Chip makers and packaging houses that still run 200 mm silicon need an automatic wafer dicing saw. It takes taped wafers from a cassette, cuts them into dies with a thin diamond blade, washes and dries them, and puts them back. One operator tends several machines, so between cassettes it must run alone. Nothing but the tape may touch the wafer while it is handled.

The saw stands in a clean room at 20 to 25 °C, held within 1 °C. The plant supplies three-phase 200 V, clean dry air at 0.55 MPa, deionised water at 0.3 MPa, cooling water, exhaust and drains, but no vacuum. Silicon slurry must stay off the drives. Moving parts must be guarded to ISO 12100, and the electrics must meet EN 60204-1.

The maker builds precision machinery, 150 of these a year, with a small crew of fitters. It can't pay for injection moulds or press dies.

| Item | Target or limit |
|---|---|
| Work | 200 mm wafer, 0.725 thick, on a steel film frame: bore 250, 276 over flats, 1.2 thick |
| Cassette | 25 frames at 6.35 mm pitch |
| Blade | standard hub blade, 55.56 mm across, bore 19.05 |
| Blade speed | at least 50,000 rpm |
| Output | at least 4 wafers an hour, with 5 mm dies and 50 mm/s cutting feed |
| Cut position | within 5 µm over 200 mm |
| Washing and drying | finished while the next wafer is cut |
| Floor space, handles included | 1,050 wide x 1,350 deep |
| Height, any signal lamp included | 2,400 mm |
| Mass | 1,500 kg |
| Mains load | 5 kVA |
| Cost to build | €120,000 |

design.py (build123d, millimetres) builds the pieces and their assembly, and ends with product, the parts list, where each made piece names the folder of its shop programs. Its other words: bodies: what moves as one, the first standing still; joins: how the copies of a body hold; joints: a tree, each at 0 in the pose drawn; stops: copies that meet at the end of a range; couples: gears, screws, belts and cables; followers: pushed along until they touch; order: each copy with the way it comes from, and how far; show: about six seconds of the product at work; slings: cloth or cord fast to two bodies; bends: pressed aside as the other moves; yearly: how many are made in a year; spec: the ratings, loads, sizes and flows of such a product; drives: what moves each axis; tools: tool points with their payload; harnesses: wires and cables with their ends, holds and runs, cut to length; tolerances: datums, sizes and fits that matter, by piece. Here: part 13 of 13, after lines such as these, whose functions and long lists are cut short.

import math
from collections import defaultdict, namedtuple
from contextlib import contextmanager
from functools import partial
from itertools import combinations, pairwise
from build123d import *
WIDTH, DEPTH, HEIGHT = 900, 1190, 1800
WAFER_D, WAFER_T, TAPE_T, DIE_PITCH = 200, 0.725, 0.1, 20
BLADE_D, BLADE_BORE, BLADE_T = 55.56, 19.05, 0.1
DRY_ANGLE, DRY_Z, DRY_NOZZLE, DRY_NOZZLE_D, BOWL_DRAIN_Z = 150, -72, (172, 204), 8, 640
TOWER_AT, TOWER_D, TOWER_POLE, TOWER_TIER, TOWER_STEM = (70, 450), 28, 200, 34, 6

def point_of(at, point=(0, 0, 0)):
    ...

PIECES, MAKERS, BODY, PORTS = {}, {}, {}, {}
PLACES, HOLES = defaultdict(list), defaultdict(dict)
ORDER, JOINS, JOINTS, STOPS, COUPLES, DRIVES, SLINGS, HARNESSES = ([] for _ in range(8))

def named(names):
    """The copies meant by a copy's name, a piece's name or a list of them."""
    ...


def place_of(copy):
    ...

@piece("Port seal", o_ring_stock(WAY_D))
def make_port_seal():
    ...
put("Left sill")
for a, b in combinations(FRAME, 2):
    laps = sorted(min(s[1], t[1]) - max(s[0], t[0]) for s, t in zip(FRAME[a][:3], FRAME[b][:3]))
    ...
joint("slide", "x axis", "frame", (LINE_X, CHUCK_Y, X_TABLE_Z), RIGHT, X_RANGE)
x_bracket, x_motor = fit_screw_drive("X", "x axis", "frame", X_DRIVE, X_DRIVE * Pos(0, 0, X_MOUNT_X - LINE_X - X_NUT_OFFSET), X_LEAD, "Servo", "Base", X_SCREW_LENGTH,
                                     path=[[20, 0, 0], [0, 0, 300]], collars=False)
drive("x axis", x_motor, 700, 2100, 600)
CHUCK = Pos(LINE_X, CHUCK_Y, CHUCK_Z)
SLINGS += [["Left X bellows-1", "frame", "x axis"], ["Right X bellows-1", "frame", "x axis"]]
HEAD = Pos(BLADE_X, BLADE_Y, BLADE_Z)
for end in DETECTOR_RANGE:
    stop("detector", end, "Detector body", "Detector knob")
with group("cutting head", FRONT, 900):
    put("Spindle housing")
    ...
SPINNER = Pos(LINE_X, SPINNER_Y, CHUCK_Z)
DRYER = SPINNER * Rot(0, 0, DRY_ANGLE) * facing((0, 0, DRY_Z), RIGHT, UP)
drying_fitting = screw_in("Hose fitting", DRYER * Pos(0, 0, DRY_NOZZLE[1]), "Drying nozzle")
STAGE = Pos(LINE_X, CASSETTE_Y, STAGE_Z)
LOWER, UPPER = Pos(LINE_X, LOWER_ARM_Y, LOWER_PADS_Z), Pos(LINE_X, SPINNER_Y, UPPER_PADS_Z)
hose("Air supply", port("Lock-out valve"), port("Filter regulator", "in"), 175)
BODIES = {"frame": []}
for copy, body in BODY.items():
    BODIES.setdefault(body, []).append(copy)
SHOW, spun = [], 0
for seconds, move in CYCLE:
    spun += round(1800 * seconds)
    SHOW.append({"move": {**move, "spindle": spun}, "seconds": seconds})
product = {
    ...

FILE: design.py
    "pieces": {name: stock for name, stock in PIECES.items() if PLACES[name]},
    "bodies": BODIES,
    "joins": JOINS,
    "joints": JOINTS,
    "stops": STOPS,
    "couples": COUPLES,
    "followers": [{"joint": "retainer", "between": ["Frame retainer-1", "Stage top-1"], "toward": -1}],
    "slings": SLINGS,
    "bends": [["Lid seal-1", "Spinner lid-1"]],
    # Mains, 3 x 200 V, 11.5 A: main breaker, filter, transformer, drive breaker, two contactors in series, then
    #   the spindle inverter: spindle; three servo amplifiers: X, theta, and the spinner, whose 0.8 kJ go into the braking resistor.
    # 24 V, from the power supply behind its own breaker, through the circuit protector: 4 A to the computer; 4 A to the IO board, which feeds screen, tower,
    #   fans, valves, ejectors, flow controllers and sensors; 10 A through both contactors to seven stepper drivers: Z, Y, upper arm, lower arm, lift, wash arm, elevator.
    # The leak sensor in the drip tray shuts the water valves; the spindle starts only while the lock cylinder's reed switch sees the pin back.
    # The emergency button, the window lock and the console, door and panel switches lie in the safety relay's two channels; it drops both contactors.
    # The dump valve hangs on the stepper drivers' 24 V behind both contactors. Air, 0.55 MPa: lock-out valve, regulator, spindle and manifold; dump valve, lifts and wash pump.
    "harnesses": HARNESSES,
    "drives": DRIVES,
    "tools": [{"on": "Hub blade-1", "at": point_of(HEAD, (0, 0, -BLADE_D / 2)), "payload_kg": 0.05},
              {"on": "Porous plate-1", "at": point_of(CHUCK), "payload_kg": 2},
              {"on": "Porous plate-2", "at": point_of(SPINNER), "payload_kg": 0.5},
              {"on": "Stage top-1", "at": point_of(STAGE), "payload_kg": 10},
              {"on": "Lower arm plate-1", "at": point_of(LOWER), "payload_kg": 0.5},
              {"on": "Upper arm plate-1", "at": point_of(UPPER), "payload_kg": 0.5}],
    "tolerances": {"together": [["Centring rail", "Centring carrier"]]},
    "order": ORDER,
    "show": SHOW,
    "spec": {
        "size": [WIDTH, DEPTH, HEIGHT + TOWER_POLE + 3 * TOWER_TIER + 10],  # with the signal tower, without handles
        "grams": 1200000,
        "mates": [["Blade mount-1", "blade spindle"], ["Hub blade-1", "hub blade"], ["Porous plate-1", "wafer chuck 200"], ["Porous plate-2", "wafer chuck 200"],
                  ["Film frame-1", "film frame 200"], ["Cassette side-1", "frame slots 200"]],
        "flows": [{"of": "air", "bar": 5.5, "bore": 2, "in": point_of(place_of(drying_fitting), (0, 0, 2)), "out": point_of(DRYER, (0, 0, DRY_NOZZLE[0] + 1))},  # drying air
                  {"of": "water", "bar": 3, "bore": 2, "in": point_of(place_of(feed_fitting), (0, 0, 2)), "out": point_of(place_of(return_fitting), (0, 0, 2))}],  # spindle coolant
        "wafer": WAFER_D, "rpm": 60000, "volts": 200, "watts": 4000, "bar": 5.5, "range_c": [20, 25],
        "wetted": named(["Drain pan", "Water cover", "Chamber wall", "Chuck body", "Porous plate", "Spray block", "Cooler block", "Bowl floor", "Bowl wall", "Wash nozzle arm", "Wash nozzle"]),
        "meets": ["deionised water", "silicon slurry"],
    },
}
